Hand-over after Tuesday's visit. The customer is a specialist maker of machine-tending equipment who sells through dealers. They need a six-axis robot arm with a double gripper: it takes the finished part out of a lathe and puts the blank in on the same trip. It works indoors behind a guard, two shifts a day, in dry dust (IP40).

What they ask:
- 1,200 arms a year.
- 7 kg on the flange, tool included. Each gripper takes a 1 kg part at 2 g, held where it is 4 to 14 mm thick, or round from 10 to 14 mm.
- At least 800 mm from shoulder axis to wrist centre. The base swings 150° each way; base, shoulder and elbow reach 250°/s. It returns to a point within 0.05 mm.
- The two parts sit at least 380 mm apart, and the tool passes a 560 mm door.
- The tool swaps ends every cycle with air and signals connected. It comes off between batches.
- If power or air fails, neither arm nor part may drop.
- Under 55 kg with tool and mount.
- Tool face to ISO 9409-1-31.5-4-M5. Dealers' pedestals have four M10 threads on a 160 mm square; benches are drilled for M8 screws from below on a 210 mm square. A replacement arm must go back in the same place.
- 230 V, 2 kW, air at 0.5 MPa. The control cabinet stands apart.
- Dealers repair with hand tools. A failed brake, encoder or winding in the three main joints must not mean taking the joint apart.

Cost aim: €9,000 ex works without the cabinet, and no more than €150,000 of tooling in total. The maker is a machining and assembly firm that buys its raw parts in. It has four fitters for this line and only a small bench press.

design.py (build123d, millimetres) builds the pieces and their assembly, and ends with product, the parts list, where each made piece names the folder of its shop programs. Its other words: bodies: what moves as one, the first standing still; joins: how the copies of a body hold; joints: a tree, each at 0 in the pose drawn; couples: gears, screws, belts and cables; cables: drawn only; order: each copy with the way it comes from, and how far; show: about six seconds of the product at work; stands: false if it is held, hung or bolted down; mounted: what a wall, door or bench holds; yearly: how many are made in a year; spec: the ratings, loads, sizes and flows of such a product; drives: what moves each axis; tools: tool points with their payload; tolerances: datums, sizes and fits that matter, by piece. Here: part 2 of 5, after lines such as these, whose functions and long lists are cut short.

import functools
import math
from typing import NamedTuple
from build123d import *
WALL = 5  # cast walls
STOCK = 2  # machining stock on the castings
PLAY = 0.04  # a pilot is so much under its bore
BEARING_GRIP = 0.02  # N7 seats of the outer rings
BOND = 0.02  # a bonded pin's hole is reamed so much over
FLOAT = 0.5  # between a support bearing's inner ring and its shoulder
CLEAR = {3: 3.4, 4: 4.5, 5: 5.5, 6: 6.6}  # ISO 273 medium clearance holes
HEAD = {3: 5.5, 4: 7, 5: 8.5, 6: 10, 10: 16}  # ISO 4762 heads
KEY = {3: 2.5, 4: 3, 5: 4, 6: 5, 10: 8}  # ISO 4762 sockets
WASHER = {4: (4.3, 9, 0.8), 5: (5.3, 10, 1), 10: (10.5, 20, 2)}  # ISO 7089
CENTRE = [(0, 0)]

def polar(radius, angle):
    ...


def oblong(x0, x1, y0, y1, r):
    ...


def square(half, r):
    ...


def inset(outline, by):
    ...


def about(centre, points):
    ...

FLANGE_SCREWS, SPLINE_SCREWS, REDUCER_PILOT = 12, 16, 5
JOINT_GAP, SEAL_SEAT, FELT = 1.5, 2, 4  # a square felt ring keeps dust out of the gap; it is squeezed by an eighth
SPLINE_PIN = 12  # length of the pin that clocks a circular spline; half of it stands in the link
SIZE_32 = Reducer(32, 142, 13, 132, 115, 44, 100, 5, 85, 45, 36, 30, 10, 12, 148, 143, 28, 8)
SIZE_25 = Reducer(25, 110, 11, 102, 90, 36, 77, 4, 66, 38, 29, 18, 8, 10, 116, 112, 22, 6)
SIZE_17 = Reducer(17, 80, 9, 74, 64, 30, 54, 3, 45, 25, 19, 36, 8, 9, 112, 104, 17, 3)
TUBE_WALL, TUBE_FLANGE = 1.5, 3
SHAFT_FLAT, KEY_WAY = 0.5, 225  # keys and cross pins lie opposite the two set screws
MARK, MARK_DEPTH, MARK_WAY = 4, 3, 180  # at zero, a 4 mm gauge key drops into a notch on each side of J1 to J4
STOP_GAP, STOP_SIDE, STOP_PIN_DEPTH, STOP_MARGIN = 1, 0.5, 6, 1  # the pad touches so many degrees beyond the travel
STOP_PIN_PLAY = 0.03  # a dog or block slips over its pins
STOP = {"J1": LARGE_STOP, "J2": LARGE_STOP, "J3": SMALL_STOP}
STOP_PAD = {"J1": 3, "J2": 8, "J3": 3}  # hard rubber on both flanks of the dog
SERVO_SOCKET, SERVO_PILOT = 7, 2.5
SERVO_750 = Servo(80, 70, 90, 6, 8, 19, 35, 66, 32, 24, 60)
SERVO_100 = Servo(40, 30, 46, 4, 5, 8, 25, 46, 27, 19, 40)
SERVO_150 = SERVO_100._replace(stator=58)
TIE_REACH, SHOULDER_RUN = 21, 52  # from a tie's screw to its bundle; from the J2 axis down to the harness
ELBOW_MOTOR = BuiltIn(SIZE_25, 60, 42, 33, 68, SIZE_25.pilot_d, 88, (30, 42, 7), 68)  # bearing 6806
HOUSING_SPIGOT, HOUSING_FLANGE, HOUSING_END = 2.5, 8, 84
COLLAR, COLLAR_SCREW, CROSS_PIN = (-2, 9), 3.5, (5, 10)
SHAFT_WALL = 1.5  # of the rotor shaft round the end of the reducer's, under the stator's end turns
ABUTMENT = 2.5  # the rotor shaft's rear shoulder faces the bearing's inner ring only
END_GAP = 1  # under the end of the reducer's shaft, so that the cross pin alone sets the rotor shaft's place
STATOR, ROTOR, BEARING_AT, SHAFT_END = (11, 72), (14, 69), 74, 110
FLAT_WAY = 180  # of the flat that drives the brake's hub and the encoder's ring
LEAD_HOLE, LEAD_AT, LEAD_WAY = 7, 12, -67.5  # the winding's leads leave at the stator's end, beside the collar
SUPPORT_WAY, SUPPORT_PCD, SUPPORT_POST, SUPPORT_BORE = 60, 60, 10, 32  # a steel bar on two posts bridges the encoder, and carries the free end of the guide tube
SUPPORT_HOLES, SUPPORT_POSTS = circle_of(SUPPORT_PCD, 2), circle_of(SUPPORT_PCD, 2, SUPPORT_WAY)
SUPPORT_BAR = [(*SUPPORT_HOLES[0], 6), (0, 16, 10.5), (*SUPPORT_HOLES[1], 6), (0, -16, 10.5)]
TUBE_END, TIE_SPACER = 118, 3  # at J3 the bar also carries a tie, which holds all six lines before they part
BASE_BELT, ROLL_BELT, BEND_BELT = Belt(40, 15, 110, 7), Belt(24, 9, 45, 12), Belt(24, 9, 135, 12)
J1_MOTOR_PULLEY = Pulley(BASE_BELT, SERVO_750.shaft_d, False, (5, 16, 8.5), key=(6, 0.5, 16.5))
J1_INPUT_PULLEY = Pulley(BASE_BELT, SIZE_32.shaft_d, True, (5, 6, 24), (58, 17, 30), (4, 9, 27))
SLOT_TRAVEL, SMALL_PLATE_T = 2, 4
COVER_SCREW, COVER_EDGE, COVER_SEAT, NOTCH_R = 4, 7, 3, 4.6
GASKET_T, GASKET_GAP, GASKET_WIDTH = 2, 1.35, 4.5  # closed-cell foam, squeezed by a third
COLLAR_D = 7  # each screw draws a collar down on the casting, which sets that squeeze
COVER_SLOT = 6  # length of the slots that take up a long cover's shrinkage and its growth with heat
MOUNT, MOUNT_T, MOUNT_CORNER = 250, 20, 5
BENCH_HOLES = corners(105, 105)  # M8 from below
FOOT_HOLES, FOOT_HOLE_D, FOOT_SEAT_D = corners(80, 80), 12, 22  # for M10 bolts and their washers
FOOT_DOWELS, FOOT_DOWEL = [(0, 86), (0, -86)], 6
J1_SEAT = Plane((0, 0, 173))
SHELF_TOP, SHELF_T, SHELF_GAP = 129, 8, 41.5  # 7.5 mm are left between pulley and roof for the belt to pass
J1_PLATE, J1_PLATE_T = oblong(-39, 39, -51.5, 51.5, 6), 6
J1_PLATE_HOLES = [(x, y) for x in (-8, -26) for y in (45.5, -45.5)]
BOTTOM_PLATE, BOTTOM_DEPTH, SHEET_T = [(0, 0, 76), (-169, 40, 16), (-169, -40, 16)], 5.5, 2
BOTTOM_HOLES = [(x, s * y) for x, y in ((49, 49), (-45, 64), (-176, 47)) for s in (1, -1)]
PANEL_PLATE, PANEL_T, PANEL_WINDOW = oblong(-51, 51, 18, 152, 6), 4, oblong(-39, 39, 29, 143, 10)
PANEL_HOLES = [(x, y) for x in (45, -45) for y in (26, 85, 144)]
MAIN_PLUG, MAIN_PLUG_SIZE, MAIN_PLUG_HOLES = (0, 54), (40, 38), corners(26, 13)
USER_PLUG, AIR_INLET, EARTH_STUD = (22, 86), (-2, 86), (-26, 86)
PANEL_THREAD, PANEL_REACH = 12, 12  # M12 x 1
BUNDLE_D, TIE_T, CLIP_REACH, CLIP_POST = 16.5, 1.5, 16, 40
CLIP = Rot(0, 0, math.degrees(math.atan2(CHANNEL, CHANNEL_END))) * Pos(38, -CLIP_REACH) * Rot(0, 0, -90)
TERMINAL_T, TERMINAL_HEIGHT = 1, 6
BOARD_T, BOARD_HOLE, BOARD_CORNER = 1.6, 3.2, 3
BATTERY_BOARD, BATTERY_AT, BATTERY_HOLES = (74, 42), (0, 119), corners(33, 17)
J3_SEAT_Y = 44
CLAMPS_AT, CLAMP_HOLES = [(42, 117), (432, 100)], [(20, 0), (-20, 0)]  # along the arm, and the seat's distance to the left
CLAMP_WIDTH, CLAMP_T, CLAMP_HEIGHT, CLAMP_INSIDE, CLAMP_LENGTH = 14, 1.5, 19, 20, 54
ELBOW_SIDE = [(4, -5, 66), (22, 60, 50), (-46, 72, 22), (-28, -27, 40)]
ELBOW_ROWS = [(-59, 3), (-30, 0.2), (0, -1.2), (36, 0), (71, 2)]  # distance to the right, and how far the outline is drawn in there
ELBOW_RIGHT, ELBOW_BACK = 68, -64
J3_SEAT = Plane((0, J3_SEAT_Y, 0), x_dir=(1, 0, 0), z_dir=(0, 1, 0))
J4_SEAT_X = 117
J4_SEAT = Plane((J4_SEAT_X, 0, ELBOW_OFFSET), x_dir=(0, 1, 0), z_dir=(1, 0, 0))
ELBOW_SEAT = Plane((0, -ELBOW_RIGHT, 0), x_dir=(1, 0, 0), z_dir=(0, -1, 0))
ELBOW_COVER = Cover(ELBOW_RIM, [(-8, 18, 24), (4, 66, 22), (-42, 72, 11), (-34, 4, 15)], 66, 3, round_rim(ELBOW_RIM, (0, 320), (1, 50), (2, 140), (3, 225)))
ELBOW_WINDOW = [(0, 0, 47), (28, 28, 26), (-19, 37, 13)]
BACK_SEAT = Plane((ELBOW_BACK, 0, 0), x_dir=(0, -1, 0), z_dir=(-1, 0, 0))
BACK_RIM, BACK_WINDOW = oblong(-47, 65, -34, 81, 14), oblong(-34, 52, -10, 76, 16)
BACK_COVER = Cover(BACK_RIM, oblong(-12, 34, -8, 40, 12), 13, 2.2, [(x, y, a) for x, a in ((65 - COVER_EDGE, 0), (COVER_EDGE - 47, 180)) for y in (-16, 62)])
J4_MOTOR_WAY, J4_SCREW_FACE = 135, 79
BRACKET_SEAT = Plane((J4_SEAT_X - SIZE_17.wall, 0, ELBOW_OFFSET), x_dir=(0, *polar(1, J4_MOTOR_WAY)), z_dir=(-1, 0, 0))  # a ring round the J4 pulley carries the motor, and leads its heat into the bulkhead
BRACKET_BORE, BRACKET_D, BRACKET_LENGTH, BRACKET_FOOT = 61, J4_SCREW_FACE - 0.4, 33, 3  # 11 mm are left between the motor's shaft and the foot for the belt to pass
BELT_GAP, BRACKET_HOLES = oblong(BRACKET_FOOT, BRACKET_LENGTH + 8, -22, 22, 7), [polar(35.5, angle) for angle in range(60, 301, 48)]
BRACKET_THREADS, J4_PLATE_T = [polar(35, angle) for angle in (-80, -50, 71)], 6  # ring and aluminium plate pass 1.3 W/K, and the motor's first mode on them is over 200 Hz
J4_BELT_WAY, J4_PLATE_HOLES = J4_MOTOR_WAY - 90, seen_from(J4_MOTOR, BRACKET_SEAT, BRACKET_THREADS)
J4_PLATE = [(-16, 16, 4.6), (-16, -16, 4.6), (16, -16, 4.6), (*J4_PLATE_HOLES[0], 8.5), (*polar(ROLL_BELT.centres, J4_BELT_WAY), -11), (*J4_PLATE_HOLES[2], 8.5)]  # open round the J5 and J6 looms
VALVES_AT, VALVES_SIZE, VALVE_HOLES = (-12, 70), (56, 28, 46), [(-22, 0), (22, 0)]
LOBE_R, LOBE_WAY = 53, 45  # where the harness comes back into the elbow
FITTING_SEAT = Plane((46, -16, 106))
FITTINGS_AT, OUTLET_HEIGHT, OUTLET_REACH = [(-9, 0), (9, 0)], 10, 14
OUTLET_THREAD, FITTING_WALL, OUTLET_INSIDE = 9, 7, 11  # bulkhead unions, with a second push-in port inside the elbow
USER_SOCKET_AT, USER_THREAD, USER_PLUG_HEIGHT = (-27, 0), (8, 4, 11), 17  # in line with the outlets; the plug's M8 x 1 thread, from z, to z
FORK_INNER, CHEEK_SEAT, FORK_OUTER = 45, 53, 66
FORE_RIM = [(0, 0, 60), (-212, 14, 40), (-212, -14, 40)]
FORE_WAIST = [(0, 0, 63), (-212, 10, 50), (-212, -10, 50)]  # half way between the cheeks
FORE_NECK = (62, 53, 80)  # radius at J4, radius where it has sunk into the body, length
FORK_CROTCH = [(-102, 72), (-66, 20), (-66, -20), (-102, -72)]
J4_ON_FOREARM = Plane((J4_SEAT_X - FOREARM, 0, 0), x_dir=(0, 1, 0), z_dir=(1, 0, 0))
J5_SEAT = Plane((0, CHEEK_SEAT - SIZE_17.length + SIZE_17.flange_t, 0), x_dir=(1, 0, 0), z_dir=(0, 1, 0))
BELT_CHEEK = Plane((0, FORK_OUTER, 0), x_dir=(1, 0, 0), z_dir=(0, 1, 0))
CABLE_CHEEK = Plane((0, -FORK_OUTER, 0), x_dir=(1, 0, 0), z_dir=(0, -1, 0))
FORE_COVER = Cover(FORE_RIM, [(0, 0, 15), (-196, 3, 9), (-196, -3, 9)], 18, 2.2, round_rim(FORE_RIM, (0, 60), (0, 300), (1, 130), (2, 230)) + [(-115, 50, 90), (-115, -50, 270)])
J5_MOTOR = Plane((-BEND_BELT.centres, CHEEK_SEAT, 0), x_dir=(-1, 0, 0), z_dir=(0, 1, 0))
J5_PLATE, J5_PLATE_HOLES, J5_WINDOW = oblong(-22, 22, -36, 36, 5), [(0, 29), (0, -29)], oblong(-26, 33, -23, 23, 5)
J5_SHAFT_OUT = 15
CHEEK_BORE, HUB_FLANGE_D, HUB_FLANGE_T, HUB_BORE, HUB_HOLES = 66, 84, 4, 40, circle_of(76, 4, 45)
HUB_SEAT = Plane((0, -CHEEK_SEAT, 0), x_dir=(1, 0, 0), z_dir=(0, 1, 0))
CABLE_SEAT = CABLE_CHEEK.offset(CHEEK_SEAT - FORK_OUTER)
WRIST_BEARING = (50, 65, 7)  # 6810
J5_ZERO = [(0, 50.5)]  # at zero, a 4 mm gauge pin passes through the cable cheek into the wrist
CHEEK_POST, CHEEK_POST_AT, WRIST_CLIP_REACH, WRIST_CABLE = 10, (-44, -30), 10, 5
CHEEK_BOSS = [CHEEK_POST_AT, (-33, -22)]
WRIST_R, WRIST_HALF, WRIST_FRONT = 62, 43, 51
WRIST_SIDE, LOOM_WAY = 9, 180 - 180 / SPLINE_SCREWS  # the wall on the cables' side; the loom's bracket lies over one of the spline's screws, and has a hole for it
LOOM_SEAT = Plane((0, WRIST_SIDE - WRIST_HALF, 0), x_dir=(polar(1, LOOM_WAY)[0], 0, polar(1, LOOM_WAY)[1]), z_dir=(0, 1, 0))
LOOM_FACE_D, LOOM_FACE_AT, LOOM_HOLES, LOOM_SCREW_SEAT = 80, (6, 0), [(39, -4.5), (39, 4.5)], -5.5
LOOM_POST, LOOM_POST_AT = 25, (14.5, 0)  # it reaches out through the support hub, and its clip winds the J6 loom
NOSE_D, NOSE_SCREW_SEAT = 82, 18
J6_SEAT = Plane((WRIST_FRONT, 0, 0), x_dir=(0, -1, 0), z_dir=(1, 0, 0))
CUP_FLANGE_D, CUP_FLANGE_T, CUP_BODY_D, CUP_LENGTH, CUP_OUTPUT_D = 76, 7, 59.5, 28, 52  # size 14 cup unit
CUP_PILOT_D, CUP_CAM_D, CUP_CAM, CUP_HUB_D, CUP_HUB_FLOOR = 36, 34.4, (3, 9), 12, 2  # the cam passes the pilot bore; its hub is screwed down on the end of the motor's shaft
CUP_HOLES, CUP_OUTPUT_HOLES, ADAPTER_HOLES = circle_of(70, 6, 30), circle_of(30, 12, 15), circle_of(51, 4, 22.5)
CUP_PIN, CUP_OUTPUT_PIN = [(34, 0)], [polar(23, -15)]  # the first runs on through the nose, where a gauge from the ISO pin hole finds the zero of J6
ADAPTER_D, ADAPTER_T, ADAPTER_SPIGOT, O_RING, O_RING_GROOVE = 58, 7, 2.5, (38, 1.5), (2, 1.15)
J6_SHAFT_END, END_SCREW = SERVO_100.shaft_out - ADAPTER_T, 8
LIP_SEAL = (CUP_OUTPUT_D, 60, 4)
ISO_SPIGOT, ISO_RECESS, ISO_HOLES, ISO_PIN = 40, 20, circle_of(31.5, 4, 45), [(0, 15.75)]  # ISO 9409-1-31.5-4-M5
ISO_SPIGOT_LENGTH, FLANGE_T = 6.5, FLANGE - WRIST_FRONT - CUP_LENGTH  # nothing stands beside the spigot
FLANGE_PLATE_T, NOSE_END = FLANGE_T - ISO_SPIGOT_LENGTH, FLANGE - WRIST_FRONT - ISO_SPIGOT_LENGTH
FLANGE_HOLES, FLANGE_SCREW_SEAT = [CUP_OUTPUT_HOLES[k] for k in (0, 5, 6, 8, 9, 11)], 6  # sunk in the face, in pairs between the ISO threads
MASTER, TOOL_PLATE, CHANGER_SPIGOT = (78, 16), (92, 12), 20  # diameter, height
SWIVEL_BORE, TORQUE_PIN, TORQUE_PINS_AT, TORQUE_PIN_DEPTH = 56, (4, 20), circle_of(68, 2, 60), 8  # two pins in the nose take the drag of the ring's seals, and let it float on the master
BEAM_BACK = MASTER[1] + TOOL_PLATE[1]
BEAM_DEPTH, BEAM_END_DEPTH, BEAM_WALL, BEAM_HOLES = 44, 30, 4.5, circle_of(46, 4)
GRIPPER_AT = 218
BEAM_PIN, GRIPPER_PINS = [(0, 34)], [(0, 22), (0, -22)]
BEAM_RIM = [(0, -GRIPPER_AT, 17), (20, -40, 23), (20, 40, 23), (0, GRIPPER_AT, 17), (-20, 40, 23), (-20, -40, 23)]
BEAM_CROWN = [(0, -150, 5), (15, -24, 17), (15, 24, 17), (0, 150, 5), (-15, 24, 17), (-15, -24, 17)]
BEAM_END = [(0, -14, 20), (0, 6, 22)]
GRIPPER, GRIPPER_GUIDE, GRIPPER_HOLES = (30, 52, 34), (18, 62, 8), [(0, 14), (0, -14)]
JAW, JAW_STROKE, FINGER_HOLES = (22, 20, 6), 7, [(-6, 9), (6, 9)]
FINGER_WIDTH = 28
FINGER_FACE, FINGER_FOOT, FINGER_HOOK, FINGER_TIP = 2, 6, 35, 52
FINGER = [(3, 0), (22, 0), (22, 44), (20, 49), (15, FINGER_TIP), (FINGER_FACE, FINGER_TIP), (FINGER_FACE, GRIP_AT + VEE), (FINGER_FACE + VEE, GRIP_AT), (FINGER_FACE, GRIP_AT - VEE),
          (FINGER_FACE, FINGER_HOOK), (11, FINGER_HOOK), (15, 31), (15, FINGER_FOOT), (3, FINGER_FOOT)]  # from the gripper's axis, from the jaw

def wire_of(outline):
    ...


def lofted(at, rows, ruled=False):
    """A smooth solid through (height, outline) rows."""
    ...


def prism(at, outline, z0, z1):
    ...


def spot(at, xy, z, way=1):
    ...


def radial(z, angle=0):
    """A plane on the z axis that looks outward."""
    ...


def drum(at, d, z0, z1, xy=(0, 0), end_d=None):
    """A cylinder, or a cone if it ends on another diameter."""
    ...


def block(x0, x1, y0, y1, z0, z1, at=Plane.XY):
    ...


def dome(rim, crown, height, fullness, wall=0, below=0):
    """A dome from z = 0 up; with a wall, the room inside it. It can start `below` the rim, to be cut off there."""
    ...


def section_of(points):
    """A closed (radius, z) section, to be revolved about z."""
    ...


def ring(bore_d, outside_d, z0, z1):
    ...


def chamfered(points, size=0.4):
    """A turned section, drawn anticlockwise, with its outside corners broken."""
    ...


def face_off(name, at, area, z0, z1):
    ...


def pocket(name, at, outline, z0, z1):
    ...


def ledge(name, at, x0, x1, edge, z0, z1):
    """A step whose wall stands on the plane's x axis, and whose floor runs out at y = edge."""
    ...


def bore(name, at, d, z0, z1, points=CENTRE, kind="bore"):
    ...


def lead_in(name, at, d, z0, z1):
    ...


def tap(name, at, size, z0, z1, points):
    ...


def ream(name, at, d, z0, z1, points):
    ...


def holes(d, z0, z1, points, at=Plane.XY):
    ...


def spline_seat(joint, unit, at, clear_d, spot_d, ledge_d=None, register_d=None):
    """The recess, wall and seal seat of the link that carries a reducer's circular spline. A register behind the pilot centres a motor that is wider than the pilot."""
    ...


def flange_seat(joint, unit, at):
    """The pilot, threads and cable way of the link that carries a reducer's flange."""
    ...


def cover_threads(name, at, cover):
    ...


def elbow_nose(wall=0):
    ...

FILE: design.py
@functools.cache
def elbow_skin():
    with BuildPart() as skin:
        add([lofted(Plane.XZ, [(y, inset(ELBOW_SIDE, by)) for y, by in half]) for half in (ELBOW_ROWS[:3], ELBOW_ROWS[2:])])
        add(elbow_nose())
        add(drum(J3_SEAT, 127.5, 10, SIZE_25.rim + STOCK, end_d=127))
    return skin.part


@functools.cache
def elbow_room():
    end_wall, bulkhead = J3_SEAT_Y - SIZE_25.wall - STOCK, J4_SEAT_X - SIZE_17.wall - STOCK
    with BuildPart() as room:
        add(lofted(Plane.XZ, [(y, inset(ELBOW_SIDE, by + WALL)) for y, by in ELBOW_ROWS]))
        add(elbow_nose(WALL))
        add(block(ELBOW_BACK + 8, bulkhead, 8 - ELBOW_RIGHT, 53, -80, 120), mode=Mode.INTERSECT)
        add(drum(J3_SEAT, SIZE_25.recess_d + 24, end_wall - J3_SEAT_Y, 20), mode=Mode.SUBTRACT)
        add(prism(FITTING_SEAT, [(0, 0, 18), (*USER_SOCKET_AT, 10)], -FITTING_WALL, 10), mode=Mode.SUBTRACT)
        add(prism(ELBOW_SEAT, ELBOW_WINDOW, -9, 4))
    return room.part


def make_elbow():
    with BuildPart() as elbow:
        add(elbow_skin())
        add(elbow_room(), mode=Mode.SUBTRACT)
        face_off("side cover face", ELBOW_SEAT, (-70, 74, -74, 113), 4, 0)
        cover_threads("side cover threads", ELBOW_SEAT, ELBOW_COVER)
        tap("tie thread", ELBOW_SEAT, 4, 0, -9.5, [polar(LOBE_R + TIE_REACH, LOBE_WAY)])
        tap("valve threads", spot(ELBOW_SEAT, VALVES_AT, 0), 3, 0, -9, VALVE_HOLES)
        spline_seat("J3", SIZE_25, J3_SEAT, 132, ELBOW_MOTOR.flange_d + 2)
        spline_seat("J4", SIZE_17, J4_SEAT, 134, J4_SCREW_FACE)
        bore("J4 bracket holes", BRACKET_SEAT, CLEAR[3], -SIZE_17.wall, 1, BRACKET_HOLES)
        face_off("back cover face", BACK_SEAT, (-60, 70, -60, 100), 6, 0)
        pocket("back window", BACK_SEAT, BACK_WINDOW, 0, -12)
        cover_threads("back cover threads", BACK_SEAT, BACK_COVER)
        bore("fitting seats", FITTING_SEAT, 14, 8, 0, [USER_SOCKET_AT, *FITTINGS_AT])
        tap("fitting threads", FITTING_SEAT, OUTLET_THREAD, 0, -FITTING_WALL - 2, [USER_SOCKET_AT, *FITTINGS_AT])
    return elbow.part


def forearm_body(wall=0):
    between = lambda y: [tuple(w + (r - w) * (y / FORK_OUTER) ** 2 for w, r in zip(waist, rim)) for waist, rim in zip(FORE_WAIST, FORE_RIM)]
    reach = FORK_OUTER + STOCK + bool(wall)
    return lofted(Plane.XZ, [(y, inset(between(y), wall + abs(y) / 60 - FORK_OUTER / 60)) for y in (-reach, -reach / 2, 0, reach / 2, reach)])


def fork_gap(grown=0):
    section = [(x - grown * 1.2, FORK_INNER + grown, z) for x, z in FORK_CROTCH] + [(80, FORK_INNER + grown, -72), (80, FORK_INNER + grown, 72)]
    return Solid.extrude(Face(Wire.make_polygon(section)), (0, -2 * (FORK_INNER + grown), 0))


@functools.cache
def forearm_skin():
    with BuildPart() as skin:
        add(forearm_body())
        add(drum(J4_ON_FOREARM, 2 * FORE_NECK[0], SIZE_17.skirt - 3, SIZE_17.skirt + FORE_NECK[2], end_d=2 * FORE_NECK[1]))
    return skin.part


@functools.cache
def forearm_room():
    with BuildPart() as room:
        add(forearm_body(WALL))
        add(drum(J4_ON_FOREARM, 2 * (FORE_NECK[0] - WALL) - 6, SIZE_17.length + SIZE_17.floor, SIZE_17.skirt + FORE_NECK[2], end_d=2 * (FORE_NECK[1] - WALL)))
        add(fork_gap(WALL + 1), mode=Mode.SUBTRACT)
        add(block(-44, 40, -70, 70, -7, STOCK, J5_MOTOR) - prism(J5_MOTOR, J5_WINDOW, -8, 3), mode=Mode.SUBTRACT)
        add([drum(HUB_SEAT, HUB_FLANGE_D + 6, 5, -STOCK), drum(J5_SEAT, 92, SIZE_17.skirt - 2, SIZE_17.length - 4)], mode=Mode.SUBTRACT)
        add(prism(CABLE_SEAT, [(*p, 6) for p in CHEEK_BOSS], -5, STOCK), mode=Mode.SUBTRACT)
        add([drum(cheek, 13, -17, 4, p) for cheek in (BELT_CHEEK, CABLE_CHEEK) for p in FORE_COVER.holes], mode=Mode.SUBTRACT)
    return room.part


def make_forearm():
    seat = SIZE_17.length - SIZE_17.flange_t
    with BuildPart() as forearm:
        add(forearm_skin())
        add([forearm_room(), fork_gap()], mode=Mode.SUBTRACT)
        face_off("J4 face", J4_ON_FOREARM, (-64, 64, -64, 64), SIZE_17.skirt - 4, SIZE_17.skirt)
        flange_seat("J4", SIZE_17, J4_ON_FOREARM)
        tap("tie thread", J4_ON_FOREARM, 4, SIZE_17.length, SIZE_17.length + SIZE_17.floor + 2, [(0, TIE_REACH)])
        for side, cheek in (("belt", BELT_CHEEK), ("cable", CABLE_CHEEK)):
            face_off(f"{side} cover face", cheek, (-256, 62, -62, 62), STOCK + 1, 0)
            cover_threads(f"{side} cover threads", cheek, FORE_COVER)
        bore("J5 flange pilot", J5_SEAT, SIZE_17.flange_d, SIZE_17.length - 4, seat, kind="seat")
        lead_in("J5 flange lead-in", J5_SEAT, SIZE_17.flange_d, SIZE_17.length - 4, seat)
        bore("belt cheek bore", HUB_SEAT, CHEEK_BORE, 2 * CHEEK_SEAT, CHEEK_SEAT + FORK_INNER - 1)
        tap("J5 flange threads", J5_SEAT, 3, seat, seat - 9, SIZE_17.flange_holes)
        ream("J5 dowel hole", J5_SEAT, SIZE_17.dowel + BOND, seat, seat - 9, SIZE_17.dowel_hole)
        pocket("motor shelf", J5_MOTOR, oblong(-30, 36, -40, 40, 10), STOCK + 1, 0)
        tap("motor plate threads", J5_MOTOR, 4, 0, -8.5, J5_PLATE_HOLES)
        bore("hub face", HUB_SEAT, HUB_FLANGE_D + 8, -STOCK - 1, 0)
        bore("hub bore, roughed", HUB_SEAT, CHEEK_BORE - 0.4, 0, CHEEK_SEAT - FORK_INNER + 1)
        bore("hub bore, in line with the pilot", HUB_SEAT, CHEEK_BORE, CHEEK_SEAT - FORK_INNER + 1, -1, kind="seat")
        lead_in("hub lead-in", HUB_SEAT, CHEEK_BORE, 0, 1)
        tap("hub threads", HUB_SEAT, 3, 0, 9, HUB_HOLES)
        pocket("post seat", CABLE_SEAT, [(*p, 10) for p in CHEEK_BOSS], STOCK + 1, 0)
        tap("post thread", CABLE_SEAT, 4, 0, -9.5, [CHEEK_POST_AT])
        ream("J5 zero hole", CABLE_SEAT, MARK, 0, -9, J5_ZERO)
    return forearm.part


@functools.cache
def wrist_skin():
    half = [(WRIST_R, 0), (WRIST_R - 1, WRIST_HALF - 3), (WRIST_R - 4, WRIST_HALF)]
    section = [(0, -WRIST_HALF), *[(r, -y) for r, y in half[:0:-1]], *half, (0, WRIST_HALF)]
    with BuildPart() as skin:
        revolve(Face(Wire.make_polygon([(-r, y, 0) for r, y in section])), Axis.Y)
        add(drum(J6_SEAT, NOSE_D + 2, -WRIST_FRONT + 12, 3, end_d=NOSE_D))
        add(block(WRIST_FRONT + 3, 70, -50, 50, -70, 70), mode=Mode.SUBTRACT)
    return skin.part


@functools.cache
def wrist_room():
    with BuildPart() as room:
        add(drum(J5_SEAT, 2 * (WRIST_R - WALL - 1), -SIZE_17.wall - STOCK, WRIST_SIDE + STOCK - WRIST_HALF - J5_SEAT.origin.Y))
        add(drum(J5_SEAT, 2 * (WRIST_R - WALL - 3), STOCK, WRIST_HALF))
        add(block(WRIST_FRONT - 13, 70, -50, 90, -70, 70), mode=Mode.SUBTRACT)
    return room.part


def make_wrist_body():
    side = -WRIST_HALF - J5_SEAT.origin.Y
    with BuildPart() as wrist:
        add(wrist_skin())
        add(wrist_room(), mode=Mode.SUBTRACT)
        face_off("nose face", J6_SEAT, (-45, 45, -45, 45), 4, 0)
        bore("motor bore", J6_SEAT, ADAPTER_D, 0, -15, kind="seat")
        lead_in("motor bore lead-in", J6_SEAT, ADAPTER_D, 0, -1)
        tap("nose threads", J6_SEAT, 3, 0, -9, CUP_HOLES)
        ream("J6 pin hole", J6_SEAT, MARK + BOND, 0, -5.5, CUP_PIN)
        bore("J5 spline face", J5_SEAT, SIZE_17.body_d + 4, STOCK + 1, 0)
        bore("J5 pilot, roughed", J5_SEAT, SIZE_17.pilot_d - 0.4, 0, -SIZE_17.wall - STOCK - 1)
        lead_in("J5 pilot lead-in", J5_SEAT, SIZE_17.pilot_d, 0, -1)
        bore("J5 screw holes", J5_SEAT, CLEAR[3], 0, -SIZE_17.wall - STOCK - 1, SIZE_17.spline_holes)
        ream("J5 spline pin hole", J5_SEAT, SIZE_17.screw + BOND, 0, -SIZE_17.wall - STOCK - 0.5, SIZE_17.spline_pin)
        bore("bearing shoulder", J5_SEAT, WRIST_BEARING[1] - 3, side, side + WRIST_SIDE + STOCK + 1)
        bore("bearing seat", J5_SEAT, WRIST_BEARING[1] - BEARING_GRIP, side, side + WRIST_BEARING[2], kind="seat")
        lead_in("bearing lead-in", J5_SEAT, WRIST_BEARING[1], side, side + 1)
        bore("J5 screw face", J5_SEAT, WRIST_BEARING[1] - 4, -SIZE_17.wall - STOCK - 1, -SIZE_17.wall)
        bore("J5 pilot", J5_SEAT, SIZE_17.pilot_d, -SIZE_17.wall, 1, kind="seat")
        ream("J5 zero hole", CABLE_SEAT.offset(WRIST_HALF - CHEEK_SEAT), MARK, 0, -6, J5_ZERO)  # blind, to keep dust out
        bore("loom bracket face", LOOM_SEAT, LOOM_FACE_D, STOCK + 1, 0, [LOOM_FACE_AT], kind="back face")
        bore("loom bracket screw seats", LOOM_SEAT, 6, -WRIST_SIDE, LOOM_SCREW_SEAT, LOOM_HOLES)
        bore("loom bracket holes", LOOM_SEAT, CLEAR[3], LOOM_SCREW_SEAT, 0, LOOM_HOLES)
    return wrist.part


BEAM_FRONT = Plane((0, 0, BEAM_BACK + BEAM_DEPTH), x_dir=(-1, 0, 0), z_dir=(0, 0, -1))


def beam_ends(grown=0):
    return [lofted(BEAM_FRONT, [(z, [(x, s * (GRIPPER_AT + y), r - by + grown) for x, y, r in BEAM_END]) for z, by in ((-STOCK, 0), (BEAM_END_DEPTH - 4, 1.5), (BEAM_END_DEPTH, 5))], True) for s in (1, -1)]


@functools.cache
def beam_skin():
    with BuildPart() as skin:
        add(BEAM_FRONT * dome(BEAM_RIM, BEAM_CROWN, BEAM_DEPTH + STOCK, 3.2, below=STOCK))
        add(beam_ends())
    return skin.part


@functools.cache
def beam_room():
    with BuildPart() as room:
        add(BEAM_FRONT * dome(BEAM_RIM, inset(BEAM_CROWN, 1), BEAM_DEPTH - 3.5, 3.2, BEAM_WALL, STOCK + 1))
        add([drum(BEAM_FRONT, 70, -STOCK - 2, BEAM_DEPTH, (0, s * (GRIPPER_AT - 2)), 76) for s in (1, -1)], mode=Mode.SUBTRACT)
    return room.part


def make_tool_beam():
    ends, pins = ([p for s in (1, -1) for p in about((0, s * GRIPPER_AT), points)] for points in (GRIPPER_HOLES, GRIPPER_PINS))
    with BuildPart() as beam:
        add(beam_skin())
        add(beam_room(), mode=Mode.SUBTRACT)
        face_off("gripper face", BEAM_FRONT, (-45, 45, -GRIPPER_AT - 30, GRIPPER_AT + 30), -STOCK - 1, 0)
        bore("screw seats", BEAM_FRONT, 12, BEAM_DEPTH - 16, BEAM_DEPTH - 6, BEAM_HOLES)
        bore("gripper screw holes", BEAM_FRONT, CLEAR[5], 0, 13, ends)
        ream("gripper pin holes", BEAM_FRONT, 4 + BOND, 0, 6.5, pins)
        face_off("changer face", BEAM_FRONT, (-45, 45, -GRIPPER_AT, GRIPPER_AT), BEAM_DEPTH + STOCK + 1, BEAM_DEPTH)
        bore("changer pilot", BEAM_FRONT, CHANGER_SPIGOT, BEAM_DEPTH, BEAM_DEPTH - 9, kind="seat")
        bore("changer screw holes", BEAM_FRONT, CLEAR[5], BEAM_DEPTH, BEAM_DEPTH - 7, BEAM_HOLES)
        ream("changer pin hole", BEAM_FRONT, 5 + BOND, BEAM_DEPTH, BEAM_DEPTH - 9, BEAM_PIN)
        bore("gripper screw seats", BEAM_FRONT, 10, BEAM_DEPTH, 12, ends)
    return beam.part


# ================================================================ covers, gaskets, seals and pads
def notch(x, y, way, r):
    return [(x, y, r), (x + polar(20, way)[0], y + polar(20, way)[1], r + 3)]


def notches(cover, grown=0):
    """The scallops in which a cover's screws sit."""
    foot, top = COVER_SEAT - (COVER_SEAT + 2) * bool(grown), cover.height + 2
    return [lofted(Plane.XY, [(z, notch(*screw, NOTCH_R + grown + (z - COVER_SEAT) * 0.035)) for z in (foot, top)]) for screw in cover.screws]


def cover_skin(cover):
    return dome(cover.rim, cover.crown, cover.height, cover.fullness) - notches(cover)


def cover_room(cover):
    return dome(cover.rim, cover.crown, cover.height, cover.fullness, cover.wall, 0.5) - notches(cover, cover.wall - 0.3)


def eyes(cover, d, z0, z1):
    """A drum on each of a cover's screws; it is oblong where the hole is a slot."""
    half = (COVER_SLOT - CLEAR[COVER_SCREW]) / 2
    return [prism(Plane.XY, [(x, y - half, d / 2), (x, y + half, d / 2)], z0, z1) if (x, y, way) in cover.slotted else drum(Plane.XY, d, z0, z1, (x, y)) for x, y, way in cover.screws]


def collars(cover):
    return eyes(cover, COLLAR_D, -GASKET_GAP, 0)


def make_cover(cover):
    with BuildPart() as shell:
        add(cover_skin(cover))
        add(cover_room(cover), mode=Mode.SUBTRACT)
        add(collars(cover))
        add(eyes(cover, CLEAR[COVER_SCREW], -GASKET_GAP, COVER_SEAT), mode=Mode.SUBTRACT)
    return shell.part


def make_gasket(cover):
    with BuildPart() as gasket:
        with BuildSketch():
            add(Face(wire_of(inset(cover.rim, -5))))
            add(Face(wire_of(inset(cover.rim, GASKET_WIDTH))), mode=Mode.SUBTRACT)
            add([Face(wire_of(notch(*screw, COLLAR_D / 2 + 3.3))) for screw in cover.screws])
            add(Face(wire_of(inset(cover.rim, 0.2))), mode=Mode.INTERSECT)
        extrude(amount=GASKET_T)
        add(eyes(cover, COLLAR_D + 0.2, 0, GASKET_T), mode=Mode.SUBTRACT)
    return gasket.part


def make_seal(unit):
    with BuildPart() as seal:
        with BuildSketch():
            Circle(unit.seal_d / 2 + FELT)
            Circle(unit.seal_d / 2, mode=Mode.SUBTRACT)
        extrude(amount=FELT)
    return seal.part


def make_pad(length, width, thickness):
    with BuildPart() as pad:
        with BuildSketch():
            RectangleRounded(length, width, 0.5)
        extrude(amount=thickness)
    return pad.part

def make_stop_pad(joint):
    stop = STOP[joint]
    return make_pad(stop.width - 1, stop.height - stop.shoulder, STOP_PAD[joint])


# ================================================================ turned pieces
SET_SCREW_WAYS = (0, 90)


def set_screw_threads(size, bore_d, outside_d, z):
    for angle in SET_SCREW_WAYS:
        tap("set screw thread", radial(z, angle), size, outside_d / 2, bore_d / 2 - 2.2, CENTRE)


def motor_housing_section(motor):
    stator, seat = motor.stator_d / 2, (motor.bearing[1] - BEARING_GRIP) / 2
    pilot, shoulder = (motor.spigot_d - PLAY) / 2, BEARING_AT + motor.bearing[2]
    return chamfered([(stator, -HOUSING_SPIGOT), (pilot, -HOUSING_SPIGOT), (pilot, 0), (motor.flange_d / 2, 0), (motor.flange_d / 2, HOUSING_FLANGE), (motor.housing_d / 2, HOUSING_FLANGE), (motor.housing_d / 2, HOUSING_END),
                      (motor.brake_pilot_d / 2, HOUSING_END), (motor.brake_pilot_d / 2, shoulder), (seat, shoulder), (seat, BEARING_AT), (stator - 3, BEARING_AT), (stator - 3, STATOR[1]), (stator, STATOR[1])])


def make_motor_housing(motor):
    with BuildPart() as housing:
        revolve(section_of(motor_housing_section(motor)), Axis.Z)
        bore("flange holes", Plane.XY, CLEAR[motor.reducer.screw], 0, HOUSING_FLANGE, motor.housing_holes)
        bore("holes for the spline screws' heads", Plane.XY, HEAD[motor.reducer.screw] + 0.7, 0, HOUSING_FLANGE, motor.sunk_holes)
        tap("earth thread", Plane.XY, 3, HOUSING_FLANGE, -1.5, motor.earth_hole)
        tap("brake threads", Plane.XY, 3, HOUSING_END, BEARING_AT + 0.8, motor.brake_holes)
        bore("lead hole", radial(LEAD_AT, LEAD_WAY), LEAD_HOLE, motor.housing_d / 2, motor.stator_d / 2 - 2)
    return housing.part


def collar_d(motor):
    return motor.reducer.shaft_d + 12


def rotor_shaft_section(motor):
    unit, seat, journal = motor.reducer, (motor.rotor_bore - PLAY) / 2, motor.bearing[0] / 2
    bottom, way = unit.shaft_out - unit.wall + END_GAP, unit.tube_d / 2 + 1
    neck_r, shoulder, abutment = unit.shaft_d / 2 + SHAFT_WALL, seat + 2, min(seat, journal + ABUTMENT)
    front = [(neck_r, COLLAR[1]), (neck_r, ROTOR[0] - 1), (shoulder, ROTOR[0] - 1)] if neck_r > shoulder else [(shoulder, COLLAR[1])]
    rear = [(seat, ROTOR[1] + 1), (abutment, ROTOR[1] + 1)] if seat > abutment else []
    return chamfered([(unit.shaft_d / 2, COLLAR[0]), (collar_d(motor) / 2, COLLAR[0]), (collar_d(motor) / 2, COLLAR[1]), *front, (shoulder, ROTOR[0]), (seat, ROTOR[0]),
                      *rear, (abutment, BEARING_AT - FLOAT), (journal, BEARING_AT - FLOAT), (journal, SHAFT_END), (way, SHAFT_END), (way, bottom), (unit.shaft_d / 2, bottom)])


def make_rotor_shaft(motor):
    journal = motor.bearing[0] / 2
    with BuildPart() as shaft:
        revolve(section_of(rotor_shaft_section(motor)), Axis.Z)
        face_off("flat for brake hub and encoder ring", radial(0, FLAT_WAY), (HOUSING_END + 2, SHAFT_END + 1, -14, 14), journal + 1, journal - SHAFT_FLAT)
        set_screw_threads(motor.reducer.screw, motor.reducer.shaft_d, collar_d(motor), COLLAR_SCREW)
        ream("cross pin hole", radial(COLLAR_SCREW, KEY_WAY), CROSS_PIN[0] + BOND, collar_d(motor) / 2, motor.reducer.shaft_d / 2 - 1, CENTRE)
    return shaft.part


def guide_tube_section(unit, reach):
    outside, top = unit.tube_d / 2, unit.length + TUBE_FLANGE
    return chamfered([(outside - TUBE_WALL, -reach), (outside, -reach), (outside, unit.length), (unit.tube_flange_d / 2, unit.length), (unit.tube_flange_d / 2, top), (outside - TUBE_WALL, top)])


GUIDE_TUBES = {"J1": (SIZE_32, SIZE_32.shaft_out + 4), "J2": (SIZE_32, SIZE_32.wall + TUBE_END), "J3": (SIZE_25, SIZE_25.wall + TUBE_END), "J4": (SIZE_17, SIZE_17.shaft_out + 3)}


def make_guide_tube(joint):
    with BuildPart() as tube:
        revolve(section_of(guide_tube_section(*GUIDE_TUBES[joint])), Axis.Z)
    return tube.part


def support_hub_section():
    pilot, journal, cheek = (CHEEK_BORE - PLAY) / 2, WRIST_BEARING[0] / 2, CHEEK_SEAT - FORK_INNER
    shoulder = CHEEK_SEAT - WRIST_HALF
    return chamfered([(HUB_BORE / 2, -HUB_FLANGE_T), (HUB_FLANGE_D / 2, -HUB_FLANGE_T), (HUB_FLANGE_D / 2, 0), (pilot, 0), (pilot, cheek), (journal + 2, cheek), (journal + 2, shoulder - FLOAT),
                      (journal, shoulder - FLOAT), (journal, shoulder + WRIST_BEARING[2]), (HUB_BORE / 2, shoulder + WRIST_BEARING[2])])


def make_support_hub():
    with BuildPart() as hub:
        revolve(section_of(support_hub_section()), Axis.Z)
        bore("screw holes", Plane.XY, CLEAR[3], -HUB_FLANGE_T, 0, HUB_HOLES)
    return hub.part


def bracket_section():
    inside, outside = BRACKET_BORE / 2, BRACKET_D / 2
    return chamfered([(inside + 1, 0), (outside, 0), (outside, BRACKET_LENGTH), (inside, BRACKET_LENGTH), (inside, 1.5)])


def make_j4_bracket():
    with BuildPart() as bracket:
        revolve(section_of(bracket_section()), Axis.Z)
        pocket("belt gap", radial(0), BELT_GAP, BRACKET_D / 2 + 1, 20)
        tap("foot threads", Plane.XY, 3, 0, 10, BRACKET_HOLES)
        tap("motor plate threads", Plane.XY, 4, BRACKET_LENGTH, BRACKET_LENGTH - 10, BRACKET_THREADS)
    return bracket.part


def adapter_section():
    inside, outside, pilot = SERVO_100.pilot_d / 2, (ADAPTER_D - PLAY) / 2, (CUP_PILOT_D - PLAY) / 2
    return chamfered([(inside, -ADAPTER_T), (outside, -ADAPTER_T), (outside, 0), (pilot, 0), (pilot, ADAPTER_SPIGOT), (inside, ADAPTER_SPIGOT)], 0.3)


def make_adapter():
    with BuildPart() as adapter:
        revolve(section_of(adapter_section()), Axis.Z)
        bore("reducer screw holes", Plane.XY, CLEAR[3], -ADAPTER_T, 0, ADAPTER_HOLES)
        tap("motor threads", Plane.XY, SERVO_100.screw, -ADAPTER_T, 1.5, SERVO_100.holes)
    return adapter.part


def nose_section():
    outside, pilot, seal = NOSE_D / 2, CUP_FLANGE_D / 2, LIP_SEAL[1] / 2
    return chamfered([(pilot, 0.4), (outside, 0.4), (outside, NOSE_END - 4), (outside - 1.5, NOSE_END), (seal, NOSE_END), (seal, CUP_FLANGE_T), (pilot, CUP_FLANGE_T)])


def make_wrist_nose():
    with BuildPart() as nose:
        revolve(section_of(nose_section()), Axis.Z)
        bore("screw seats", Plane.XY, 6, NOSE_END, NOSE_SCREW_SEAT, CUP_HOLES)
        bore("screw holes", Plane.XY, CLEAR[3], NOSE_SCREW_SEAT, CUP_FLANGE_T, CUP_HOLES)
        ream("pin and zero hole", Plane.XY, MARK + BOND, NOSE_END, CUP_FLANGE_T - 0.5, CUP_PIN)
        ream("torque pin holes", Plane.XY, TORQUE_PIN[0] + BOND, NOSE_END, NOSE_END - TORQUE_PIN_DEPTH, TORQUE_PINS_AT)
    return nose.part


def tool_flange_section():
    pilot, spigot_r = (11 - PLAY) / 2, (ISO_SPIGOT - PLAY) / 2
    return chamfered([(3, -2.5), (pilot, -2.5), (pilot, 0), (CUP_OUTPUT_D / 2, 0), (CUP_OUTPUT_D / 2, FLANGE_PLATE_T), (spigot_r, FLANGE_PLATE_T), (spigot_r, FLANGE_T),
                      (ISO_RECESS / 2, FLANGE_T), (ISO_RECESS / 2, FLANGE_T - 6), (3, FLANGE_T - 6)])


def make_tool_flange():
    with BuildPart() as flange:
        revolve(section_of(tool_flange_section()), Axis.Z)
        bore("screw seats", Plane.XY, 6, FLANGE_T, FLANGE_SCREW_SEAT, FLANGE_HOLES)
        bore("screw holes", Plane.XY, CLEAR[3], FLANGE_SCREW_SEAT, 0, FLANGE_HOLES)
        tap("tool threads", Plane.XY, 5, FLANGE_T, -1.6, ISO_HOLES)
        ream("pin hole", Plane.XY, 5, FLANGE_T, -1, ISO_PIN)
        ream("dowel hole", Plane.XY, 3 + BOND, FLANGE_PLATE_T, -1, CUP_OUTPUT_PIN)
    return flange.part


# ================================================================ plates, clamps, fingers and boards
class Plate(NamedTuple):
    """A laser-cut plate: cut holes as (diameter, points), windows as outlines, tapped holes as (size, points)."""

    outline: list
    thickness: float
    holes: tuple = ()
    windows: tuple = ()
    threads: tuple = ()


def slots(points, size, way):
    dx, dy = polar(SLOT_TRAVEL, way)
    return tuple([(x - dx, y - dy, CLEAR[size] / 2), (x + dx, y + dy, CLEAR[size] / 2)] for x, y in points)


def motor_plate(outline, thickness, servo, points, size, way):
    return Plate(outline, thickness, ((servo.pilot_d + 0.3, CENTRE),), slots(points, size, way), ((servo.screw, servo.holes),))


J1_MOTOR_PLATE = motor_plate(J1_PLATE, J1_PLATE_T, SERVO_750, J1_PLATE_HOLES, 5, 0)
J4_MOTOR_PLATE = motor_plate(J4_PLATE, J4_PLATE_T, SERVO_150, J4_PLATE_HOLES, 4, J4_BELT_WAY)
J5_MOTOR_PLATE = motor_plate(J5_PLATE, SMALL_PLATE_T, SERVO_150, J5_PLATE_HOLES, 4, 0)
TUBE_SUPPORT = Plate(SUPPORT_BAR, SMALL_PLATE_T, ((SUPPORT_BORE, CENTRE), (CLEAR[4], SUPPORT_HOLES)), threads=((4, [(0, TIE_REACH)]),))
LOOM_BRACKET = Plate([(*LOOM_POST_AT, 5), *[(*p, 4) for p in LOOM_HOLES]], SMALL_PLATE_T, ((HEAD[3] + 1, SIZE_17.spline_pin),), threads=((4, [LOOM_POST_AT]), (3, LOOM_HOLES)))
FLOOR_PLATE = Plate(BOTTOM_PLATE, SHEET_T, ((CLEAR[4], BOTTOM_HOLES + [tuple(CLIP.position)[:2]]),))
STANDOFF_D, STANDOFF_LENGTH = 4.2, 10
MAIN_WINDOW = oblong(-MAIN_PLUG_SIZE[0] / 2, MAIN_PLUG_SIZE[0] / 2, MAIN_PLUG[1] - MAIN_PLUG_SIZE[1] / 2, MAIN_PLUG[1] + MAIN_PLUG_SIZE[1] / 2, 3)
CONNECTOR_PLATE = Plate(PANEL_PLATE, PANEL_T, ((CLEAR[4], PANEL_HOLES), (PANEL_THREAD + 0.3, [USER_PLUG, AIR_INLET]), (STANDOFF_D, about(BATTERY_AT, BATTERY_HOLES))), (MAIN_WINDOW,),
                        ((4, about(MAIN_PLUG, MAIN_PLUG_HOLES) + [EARTH_STUD]),))


def make_plate(plate):
    with BuildPart() as sheet:
        with BuildSketch():
            add(Face(wire_of(plate.outline)))
            for window in plate.windows:
                add(Face(wire_of(window)), mode=Mode.SUBTRACT)
            for d, points in plate.holes + plate.threads:
                with Locations(*points):
                    Circle(d / 2, mode=Mode.SUBTRACT)
        extrude(amount=plate.thickness)
    return sheet.part


def make_mounting_plate():
    with BuildPart() as plate:
        with BuildSketch():
            RectangleRounded(MOUNT, MOUNT, MOUNT_CORNER)
        extrude(amount=MOUNT_T)
        tap("foot bolt threads", Plane.XY, 10, MOUNT_T, -3, FOOT_HOLES)
        ream("dowel holes", Plane.XY, FOOT_DOWEL + BOND, MOUNT_T, -1, FOOT_DOWELS)
        tap("bench threads", Plane.XY, 8, 0, 12, BENCH_HOLES)
    return plate.part


def stop_blank(segment):
    stop = segment.stop
    with BuildPart() as blank:
        with BuildSketch():
            SlotArc(CenterArc((0, 0), stop.radius, -segment.half, 2 * segment.half), stop.width)
        extrude(amount=stop.height)
    return blank.part


def make_stop(segment):
    stop = segment.stop
    ear_from = segment.half - math.degrees((HEAD[stop.unit.screw] + 1.5) / stop.unit.flange_pcd)
    with BuildPart() as part:
        add(stop_blank(segment))
        bore("screw holes", Plane.XY, CLEAR[stop.unit.screw], 0, stop.ear, segment.holes)
        ream("pin holes", Plane.XY, stop.unit.dowel + STOP_PIN_PLAY, 0, STOP_PIN_DEPTH + 0.5, segment.pins)
        for name, angle, top, floor in (("shoulder", segment.flank, stop.height, stop.shoulder), ("ear", ear_from, stop.shoulder, stop.ear)):
            (end_x, end_y), beyond = polar(stop.radius, segment.half - angle), stop.width / 2 + 1
            for side in (1, -1):
                ledge(name, Plane.XY.rotated((0, 0, side * angle)), end_x - beyond, stop.radius + beyond, side * (end_y + beyond), top, floor)
    return part.part


def make_cable_clamp():
    leg, foot, top = CLAMP_INSIDE / 2 + CLAMP_T / 2, CLAMP_T / 2, CLAMP_HEIGHT + CLAMP_T / 2
    with BuildPart() as clamp:
        with BuildSketch(Plane.XZ):
            with BuildLine():
                FilletPolyline((-CLAMP_LENGTH / 2, foot), (-leg, foot), (-leg, top), (leg, top), (leg, foot), (CLAMP_LENGTH / 2, foot), radius=1.5 * CLAMP_T)
            trace(line_width=CLAMP_T)
        extrude(amount=CLAMP_WIDTH / 2, both=True)
        holes(CLEAR[4], 0, CLAMP_T, CLAMP_HOLES)
    return clamp.part


def make_finger():
    with BuildPart() as finger:
        with BuildSketch(Plane.YZ):
            Polygon(*FINGER, align=None)
        extrude(amount=FINGER_WIDTH / 2, both=True)
        bore("key ways", Plane.XY, 6, FINGER_TIP, FINGER_HOOK - 2, FINGER_HOLES)
        bore("screw holes", Plane.XY, CLEAR[3], FINGER_FOOT, 0, FINGER_HOLES)
    return finger.part


def make_battery_board():
    with BuildPart() as board:
        with BuildSketch():
            RectangleRounded(*BATTERY_BOARD, BOARD_CORNER)
            with Locations(*BATTERY_HOLES):
                Circle(BOARD_HOLE / 2, mode=Mode.SUBTRACT)
        extrude(amount=BOARD_T)
    return board.part


# ================================================================ bought: fasteners
def hex_socket(across, z0, z1):
    return Solid.extrude(Face(Wire.make_polygon([(*polar(across / math.sqrt(3), 60 * k), z0) for k in range(6)])), (0, 0, z1 - z0))


@functools.cache
def cap_screw(size, length):
    head, key, tip = HEAD[size] / 2, KEY[size], 0.12 * size
    with BuildPart() as screw:
        revolve(section_of([(0, -length), (size / 2 - tip, -length), (size / 2, tip - length), (size / 2, 0), (head, 0), (head, 0.9 * size), (head - 0.1 * size, size), (0, size)]), Axis.Z)
        add(hex_socket(key, 0.45 * size, size), mode=Mode.SUBTRACT)
    return screw.part


@functools.cache
def button_screw(length):  # ISO 7380 M4
    with BuildPart() as screw:
        revolve(section_of([(0, -length), (1.5, -length), (2, 0.5 - length), (2, 0), (3.8, 0), (3.8, 0.35), (3, 1.4), (1.6, 2.2), (0, 2.2)]), Axis.Z)
        add(hex_socket(2.5, 0.9, 2.2), mode=Mode.SUBTRACT)
    return screw.part


@functools.cache
def set_screw(size, length):
    with BuildPart() as screw:
        revolve(section_of([(0, -length), (0.38 * size, -length), (size / 2, 0.12 * size - length), (size / 2, 0), (0, 0)]), Axis.Z)
        add(hex_socket(size / 2, -size / 2, 0), mode=Mode.SUBTRACT)
    return screw.part


@functools.cache
def revolved(*points):
    with BuildPart() as part:
        revolve(section_of(points), Axis.Z)
    return part.part


def sleeve(bore_d, outside_d, z0, z1):
    return revolved((bore_d / 2, z0), (outside_d / 2, z0), (outside_d / 2, z1), (bore_d / 2, z1))


def edged(bore_d, outside_d, z0, z1):
    return revolved(*chamfered([(bore_d / 2, z0), (outside_d / 2, z0), (outside_d / 2, z1), (bore_d / 2, z1)], 0.3))


def dowel(d, length):
    return revolved((0, 0), (d / 2 - 0.4, 0), (d / 2, 0.4), (d / 2, length - 0.4), (d / 2 - 0.4, length), (0, length))


@functools.cache
def hex_post(size, length, male=True):
    with BuildPart() as post:
        add(hex_socket(HEAD[size], 0, length))
        if male:
            add(drum(Plane.XY, size, 0, -size - 2))
        else:
            holes(size, 0, 2 * size, CENTRE)
        holes(size, length, length - 2 * size, CENTRE)
    return post.part


def washer(size):
    return sleeve(*WASHER[size][:2], 0, WASHER[size][2])


def hole_plug(d, length):
    return revolved((0, -length), (d / 2, -length), (d / 2, 0), (d / 2 + 1, 0), (d / 2 + 1, 1), (0, 1))


@functools.cache
def thin_nut():  # ISO 4035 M12
    with BuildPart() as nut:
        add(hex_socket(18, 0, 6))
        holes(PANEL_THREAD, 0, 6, CENTRE)
    return nut.part


def diamond_pin():
    """Its head locates along x only."""
    with BuildPart() as pin:
        add(dowel(FOOT_DOWEL, 16))
        add([block(FOOT_DOWEL / 2 - 1, 5, -5, 5, 10, 16, Plane.XY.rotated((0, 0, angle))) for angle in (60, 120, 240, 300)], mode=Mode.SUBTRACT)
    return pin.part


def key_in(pulley, lift=0, grown=0, angle=KEY_WAY):
    """A DIN 6885 A key where it lies in the pulley's shaft; grown, its seat."""
    width, z0, z1 = pulley.key
    floor = (pulley.bore_d - width - 1) / 2
    return prism(radial(lift, angle), [(z, 0, width / 2 + grown) for z in (z0 + width / 2, z1 - width / 2)], floor, floor + width)


def parallel_key(pulley):
    with BuildPart() as part:
        add(key_in(pulley, angle=0))
    return part.part


def grommet(unit):
    """It sits in the bore of the tube support, and steadies the free end of the guide tube."""
    inside, groove, top = unit.tube_d / 2 + 0.2, SUPPORT_BORE / 2, SMALL_PLATE_T
    return revolved((inside, -0.9), (groove, -0.9), (groove + 0.7, -0.3), (groove + 0.7, 0), (groove, 0), (groove, top), (groove + 1, top), (groove + 1, top + 1.4), (inside, top + 1.4))


@functools.cache
def ring_terminal(size):
    with BuildPart() as part:
        add(prism(Plane.XY, [(0, 0, size), (2 * size, 0, 1.6)], 0, TERMINAL_T))
        add(drum(Plane.XY, 3, TERMINAL_T, TERMINAL_HEIGHT, (2 * size, 0)))
        holes(size + 0.2, 0, TERMINAL_T, CENTRE)
    return part.part


def eye_tie(bundle_d):
    with BuildPart() as part:
        add(prism(Plane.XY, [(0, 0, 2.4), (TIE_REACH, 0, 4.5)], 0, TIE_T))
        add(drum(Plane.XY, bundle_d + 2 * TIE_T, 0, 4.8))
        holes(bundle_d, 0, 4.8, CENTRE)
        holes(CLEAR[4], 0, TIE_T, [(TIE_REACH, 0)])
    return part.part


def p_clip(bundle_d, reach, height):
    with BuildPart() as part:
        add(block(-reach, 6, -5, 5, 0, TIE_T))
        add(drum(Plane.XZ, bundle_d + 2 * TIE_T, -5, 5, (-reach, height)))
        holes(bundle_d, -5, 5, [(-reach, height)], Plane.XZ)
        holes(CLEAR[4], 0, TIE_T, CENTRE)
    return part.part


def bearing_ring(size, outer):
    bore_d, outside_d, width = size
    return edged(bore_d + 0.4 * (outside_d - bore_d), outside_d, 0, width) if outer else edged(bore_d, bore_d + 0.4 * (outside_d - bore_d) - 0.2, 0, width)


def o_ring(bore_d, cord):
    with BuildPart() as part:
        Torus((bore_d + cord) / 2, cord / 2)
    return part.part


# ================================================================ bought: strain wave reducers
def diamond(r, z, half):
    return section_of([(r, z - half), (r + half, z), (r, z + half), (r - half, z)])


def race(unit):
    """Radius, height and half diagonal of the crossed rollers."""
    return unit.body_d / 2 - unit.size / 8, 0.68 * unit.length, unit.size / 10


def cup_r(unit):
    return 1.27 * unit.size


@functools.cache
def circular_spline(unit):
    (r, z, half), cup, shaft, pilot = race(unit), cup_r(unit), unit.shaft_d / 2 + 0.3, (unit.pilot_d - PLAY) / 2
    step, top = unit.length / 2, unit.length - 4.5
    with BuildPart() as part:
        revolve(section_of([(shaft, -REDUCER_PILOT), (pilot - 0.4, -REDUCER_PILOT), (pilot, 0.4 - REDUCER_PILOT), (pilot, 0), (unit.body_d / 2, 0), (unit.body_d / 2, step), (r - 0.15, step), (r - 0.15, top),
                            (cup + 2, top), (cup + 2, 0.4 * unit.length), (cup + 0.2, 0.4 * unit.length), (cup + 0.2, 2), (shaft, 2)]), Axis.Z)
        revolve(diamond(r, z, half + 0.1), Axis.Z, mode=Mode.SUBTRACT)
        holes(unit.screw, 0, 3 * unit.screw + 1, unit.spline_holes)
        holes(unit.screw + 0.02, 0, SPLINE_PIN / 2 + 1, unit.spline_pin)
    return part.part


@functools.cache
def crossed_rollers(r, z, half):
    with BuildPart() as part:
        revolve(diamond(r, z, half), Axis.Z)
    return part.part


@functools.cache
def flexspline(unit):
    (r, z, half), cup, shaft, flange = race(unit), cup_r(unit), unit.shaft_d / 2 + 0.3, (unit.flange_d - PLAY) / 2
    step, under, end = unit.length / 2 + 0.5, unit.length - unit.flange_t, unit.length
    with BuildPart() as part:
        revolve(section_of([(cup - 0.7, 3), (cup, 3), (cup, end - 4), (r + 0.15, end - 4), (r + 0.15, step), (unit.body_d / 2, step), (unit.body_d / 2, under), (flange, under), (flange, end - 0.4), (flange - 0.4, end),
                            (shaft, end), (shaft, end - 3), (cup - 0.7, end - 3)]), Axis.Z)
        revolve(diamond(r, z, half + 0.1), Axis.Z, mode=Mode.SUBTRACT)
        holes(CLEAR[unit.screw], under, end, unit.flange_holes)
        holes(unit.dowel + 0.02, under, end, unit.dowel_hole)
    return part.part


def flats(d, z0, z1):
    add([block(z0, z1, -d, d, d / 2 - SHAFT_FLAT, d, radial(0, angle)) for angle in SET_SCREW_WAYS], mode=Mode.SUBTRACT)


def wave_generator(joint, unit):
    """At J5 its shaft comes out at the flange. J1's has a key seat, and J2's and J3's a cross hole."""
    z0, z1 = (1 - REDUCER_PILOT, unit.length + J5_SHAFT_OUT) if joint == "J5" else (-unit.shaft_out, unit.length - 0.5)
    shaft, cam, top = (unit.shaft_d - PLAY / 2) / 2, cup_r(unit) - 0.8, 0.35 * unit.length
    with BuildPart() as part:
        revolve(section_of([(unit.hollow_d / 2, z0), (shaft, z0), (shaft, 4), (cam, 4), (cam, top), (shaft, top), (shaft, z1), (unit.hollow_d / 2, z1)]), Axis.Z)
        flats(unit.shaft_d, *((unit.length + 2, z1) if joint == "J5" else (z0, -REDUCER_PILOT - 2)))
        if joint == "J1":
            add(key_in(J1_INPUT_PULLEY, SHELF_TOP + BASE_BELT.lift - J1_SEAT.origin.Z, 0.01), mode=Mode.SUBTRACT)
        if joint in ("J2", "J3"):
            holes(CROSS_PIN[0] + 0.02, unit.hollow_d / 2 - 1, shaft, CENTRE, radial(-unit.wall - COLLAR_SCREW, KEY_WAY))
    return part.part


CUP_RACE = (CUP_OUTPUT_D / 2 + 0.15, 20, 1.8)


def cup_housing():
    flange, pilot, body = (CUP_FLANGE_D - PLAY) / 2, CUP_PILOT_D / 2, CUP_BODY_D / 2
    with BuildPart() as part:
        revolve(section_of([(pilot, 0.3), (pilot + 0.3, 0), (flange, 0), (flange, CUP_FLANGE_T), (body, CUP_FLANGE_T), (body, 27), (26.3, 27), (26.3, 16), (20, 16), (20, CUP_CAM[1]), (pilot, CUP_CAM[1])]), Axis.Z)
        revolve(ring(O_RING[0], O_RING[0] + 2 * O_RING_GROOVE[0], 0, O_RING_GROOVE[1]), Axis.Z, mode=Mode.SUBTRACT)
        revolve(diamond(*CUP_RACE[:2], CUP_RACE[2] + 0.1), Axis.Z, mode=Mode.SUBTRACT)
        holes(CLEAR[3], 0, CUP_FLANGE_T, CUP_HOLES)
        holes(MARK + 0.02, 0, CUP_FLANGE_T, CUP_PIN)
        holes(3, 0, 8, ADAPTER_HOLES)
    return part.part


def cup_output():
    with BuildPart() as part:
        revolve(section_of([(17.3, CUP_CAM[0]), (17.8, CUP_CAM[0]), (17.8, 16.5), (CUP_OUTPUT_D / 2, 16.5), (CUP_OUTPUT_D / 2, CUP_LENGTH), (5.5, CUP_LENGTH), (5.5, 25), (0, 25), (0, 23.7), (7, 23.7), (7, 20), (17.3, 20)]), Axis.Z)
        revolve(diamond(*CUP_RACE[:2], CUP_RACE[2] + 0.1), Axis.Z, mode=Mode.SUBTRACT)
        holes(3, CUP_LENGTH, CUP_LENGTH - 7, CUP_OUTPUT_HOLES)
        holes(3.02, CUP_LENGTH, CUP_LENGTH - 6, CUP_OUTPUT_PIN)
    return part.part


def flatted_bore(d, z0, z1, ways=SET_SCREW_WAYS):
    return drum(Plane.XY, d, z0, z1) - [block(z0, z1, -d, d, d / 2 - SHAFT_FLAT, d, radial(0, angle)) for angle in ways]


def cup_generator():
    """The flats in its bore drive it, and the floor of that bore sets its depth in the cup."""
    (low, high), hub, top = CUP_CAM, CUP_HUB_D / 2, J6_SHAFT_END + CUP_HUB_FLOOR
    with BuildPart() as part:
        revolve(section_of([(0, low), (CUP_CAM_D / 2 - 0.5, low), (CUP_CAM_D / 2, low + 0.5), (CUP_CAM_D / 2, high - 0.5), (CUP_CAM_D / 2 - 0.5, high), (hub, high), (hub, top), (0, top)]), Axis.Z)
        add(flatted_bore(SERVO_100.shaft_d, low, J6_SHAFT_END), mode=Mode.SUBTRACT)
        holes(CLEAR[3], J6_SHAFT_END, top, CENTRE)
    return part.part


# ================================================================ bought: motors, brakes and encoders
def servo_body(servo, z0, z1):
    """A square with its corners cut back for the screws."""
    half, diagonal = servo.size / 2, servo.pcd / 2 - HEAD[servo.screw] / 2 - 0.7
    return block(-half, half, -half, half, z0, z1) & block(-diagonal, diagonal, -diagonal, diagonal, z0, z1, Plane.XY.rotated((0, 0, 45)))


@functools.cache
def servo_stator(servo):
    with BuildPart() as part:
        add(prism(Plane.XY, square(servo.size / 2, servo.size / 12), -servo.flange_t, 0))
        add(servo_body(servo, -servo.stator, -servo.flange_t))
        add(drum(Plane.XY, servo.pilot_d - PLAY, 0, SERVO_PILOT))
        add(block(servo.size / 2, servo.socket[0], -6, 6, -servo.socket_at - 6, 6 - servo.socket_at))
        holes(servo.size / 2 + 1, -servo.flange_t - 2, 6 - servo.stator, CENTRE)
        holes(servo.shaft_d + 0.1, SERVO_PILOT, -servo.stator, CENTRE)
        holes(CLEAR[servo.screw], 0, -servo.flange_t, servo.holes)
    return part.part


@functools.cache
def servo_rotor(servo):
    brake = -servo.stator - servo.brake
    with BuildPart() as part:
        add(drum(Plane.XY, servo.shaft_d - PLAY / 2, brake - 6, servo.shaft_out))
        add(drum(Plane.XY, servo.size / 2, -servo.flange_t - 2.5, 6.5 - servo.stator))
        add(drum(Plane.XY, 0.7 * servo.size, brake + 4, brake + 6.5))
        add(drum(Plane.XY, 0.6 * servo.size, brake - 7, brake - 6))
        flats(servo.shaft_d, SERVO_PILOT + 3, servo.shaft_out)
        if servo == SERVO_750:
            add(key_in(J1_MOTOR_PULLEY, BASE_BELT.lift, 0.01), mode=Mode.SUBTRACT)
        if servo == SERVO_100:
            holes(3, servo.shaft_out, servo.shaft_out - END_SCREW, CENTRE)
    return part.part


@functools.cache
def servo_brake(servo):
    end = -servo.stator - servo.brake
    with BuildPart() as part:
        add(servo_body(servo, end, -servo.stator))
        holes(servo.shaft_d + 2, end, -servo.stator, CENTRE)
        holes(0.7 * servo.size + 2, end + 3.8, end + 6.7, CENTRE)
    return part.part


@functools.cache
def servo_encoder(servo):
    top, r = -servo.stator - servo.brake, 0.44 * servo.size
    return revolved((0, top - servo.encoder), (r - 2, top - servo.encoder), (r, top - servo.encoder + 2), (r, top), (r - 2, top), (r - 2, top - 9), (0, top - 9))


def frameless_stator(motor):
    outside = motor.stator_d / 2 - 1
    with BuildPart() as part:
        add(edged(motor.rotor_d + 1, motor.stator_d - PLAY, *STATOR))
        add(block(LEAD_AT - 3, STATOR[0] + 1, -4, 4, max(collar_d(motor), motor.rotor_d) / 2 + 1.5, outside, radial(0, LEAD_WAY)))  # the potted exit of its leads
    return part.part
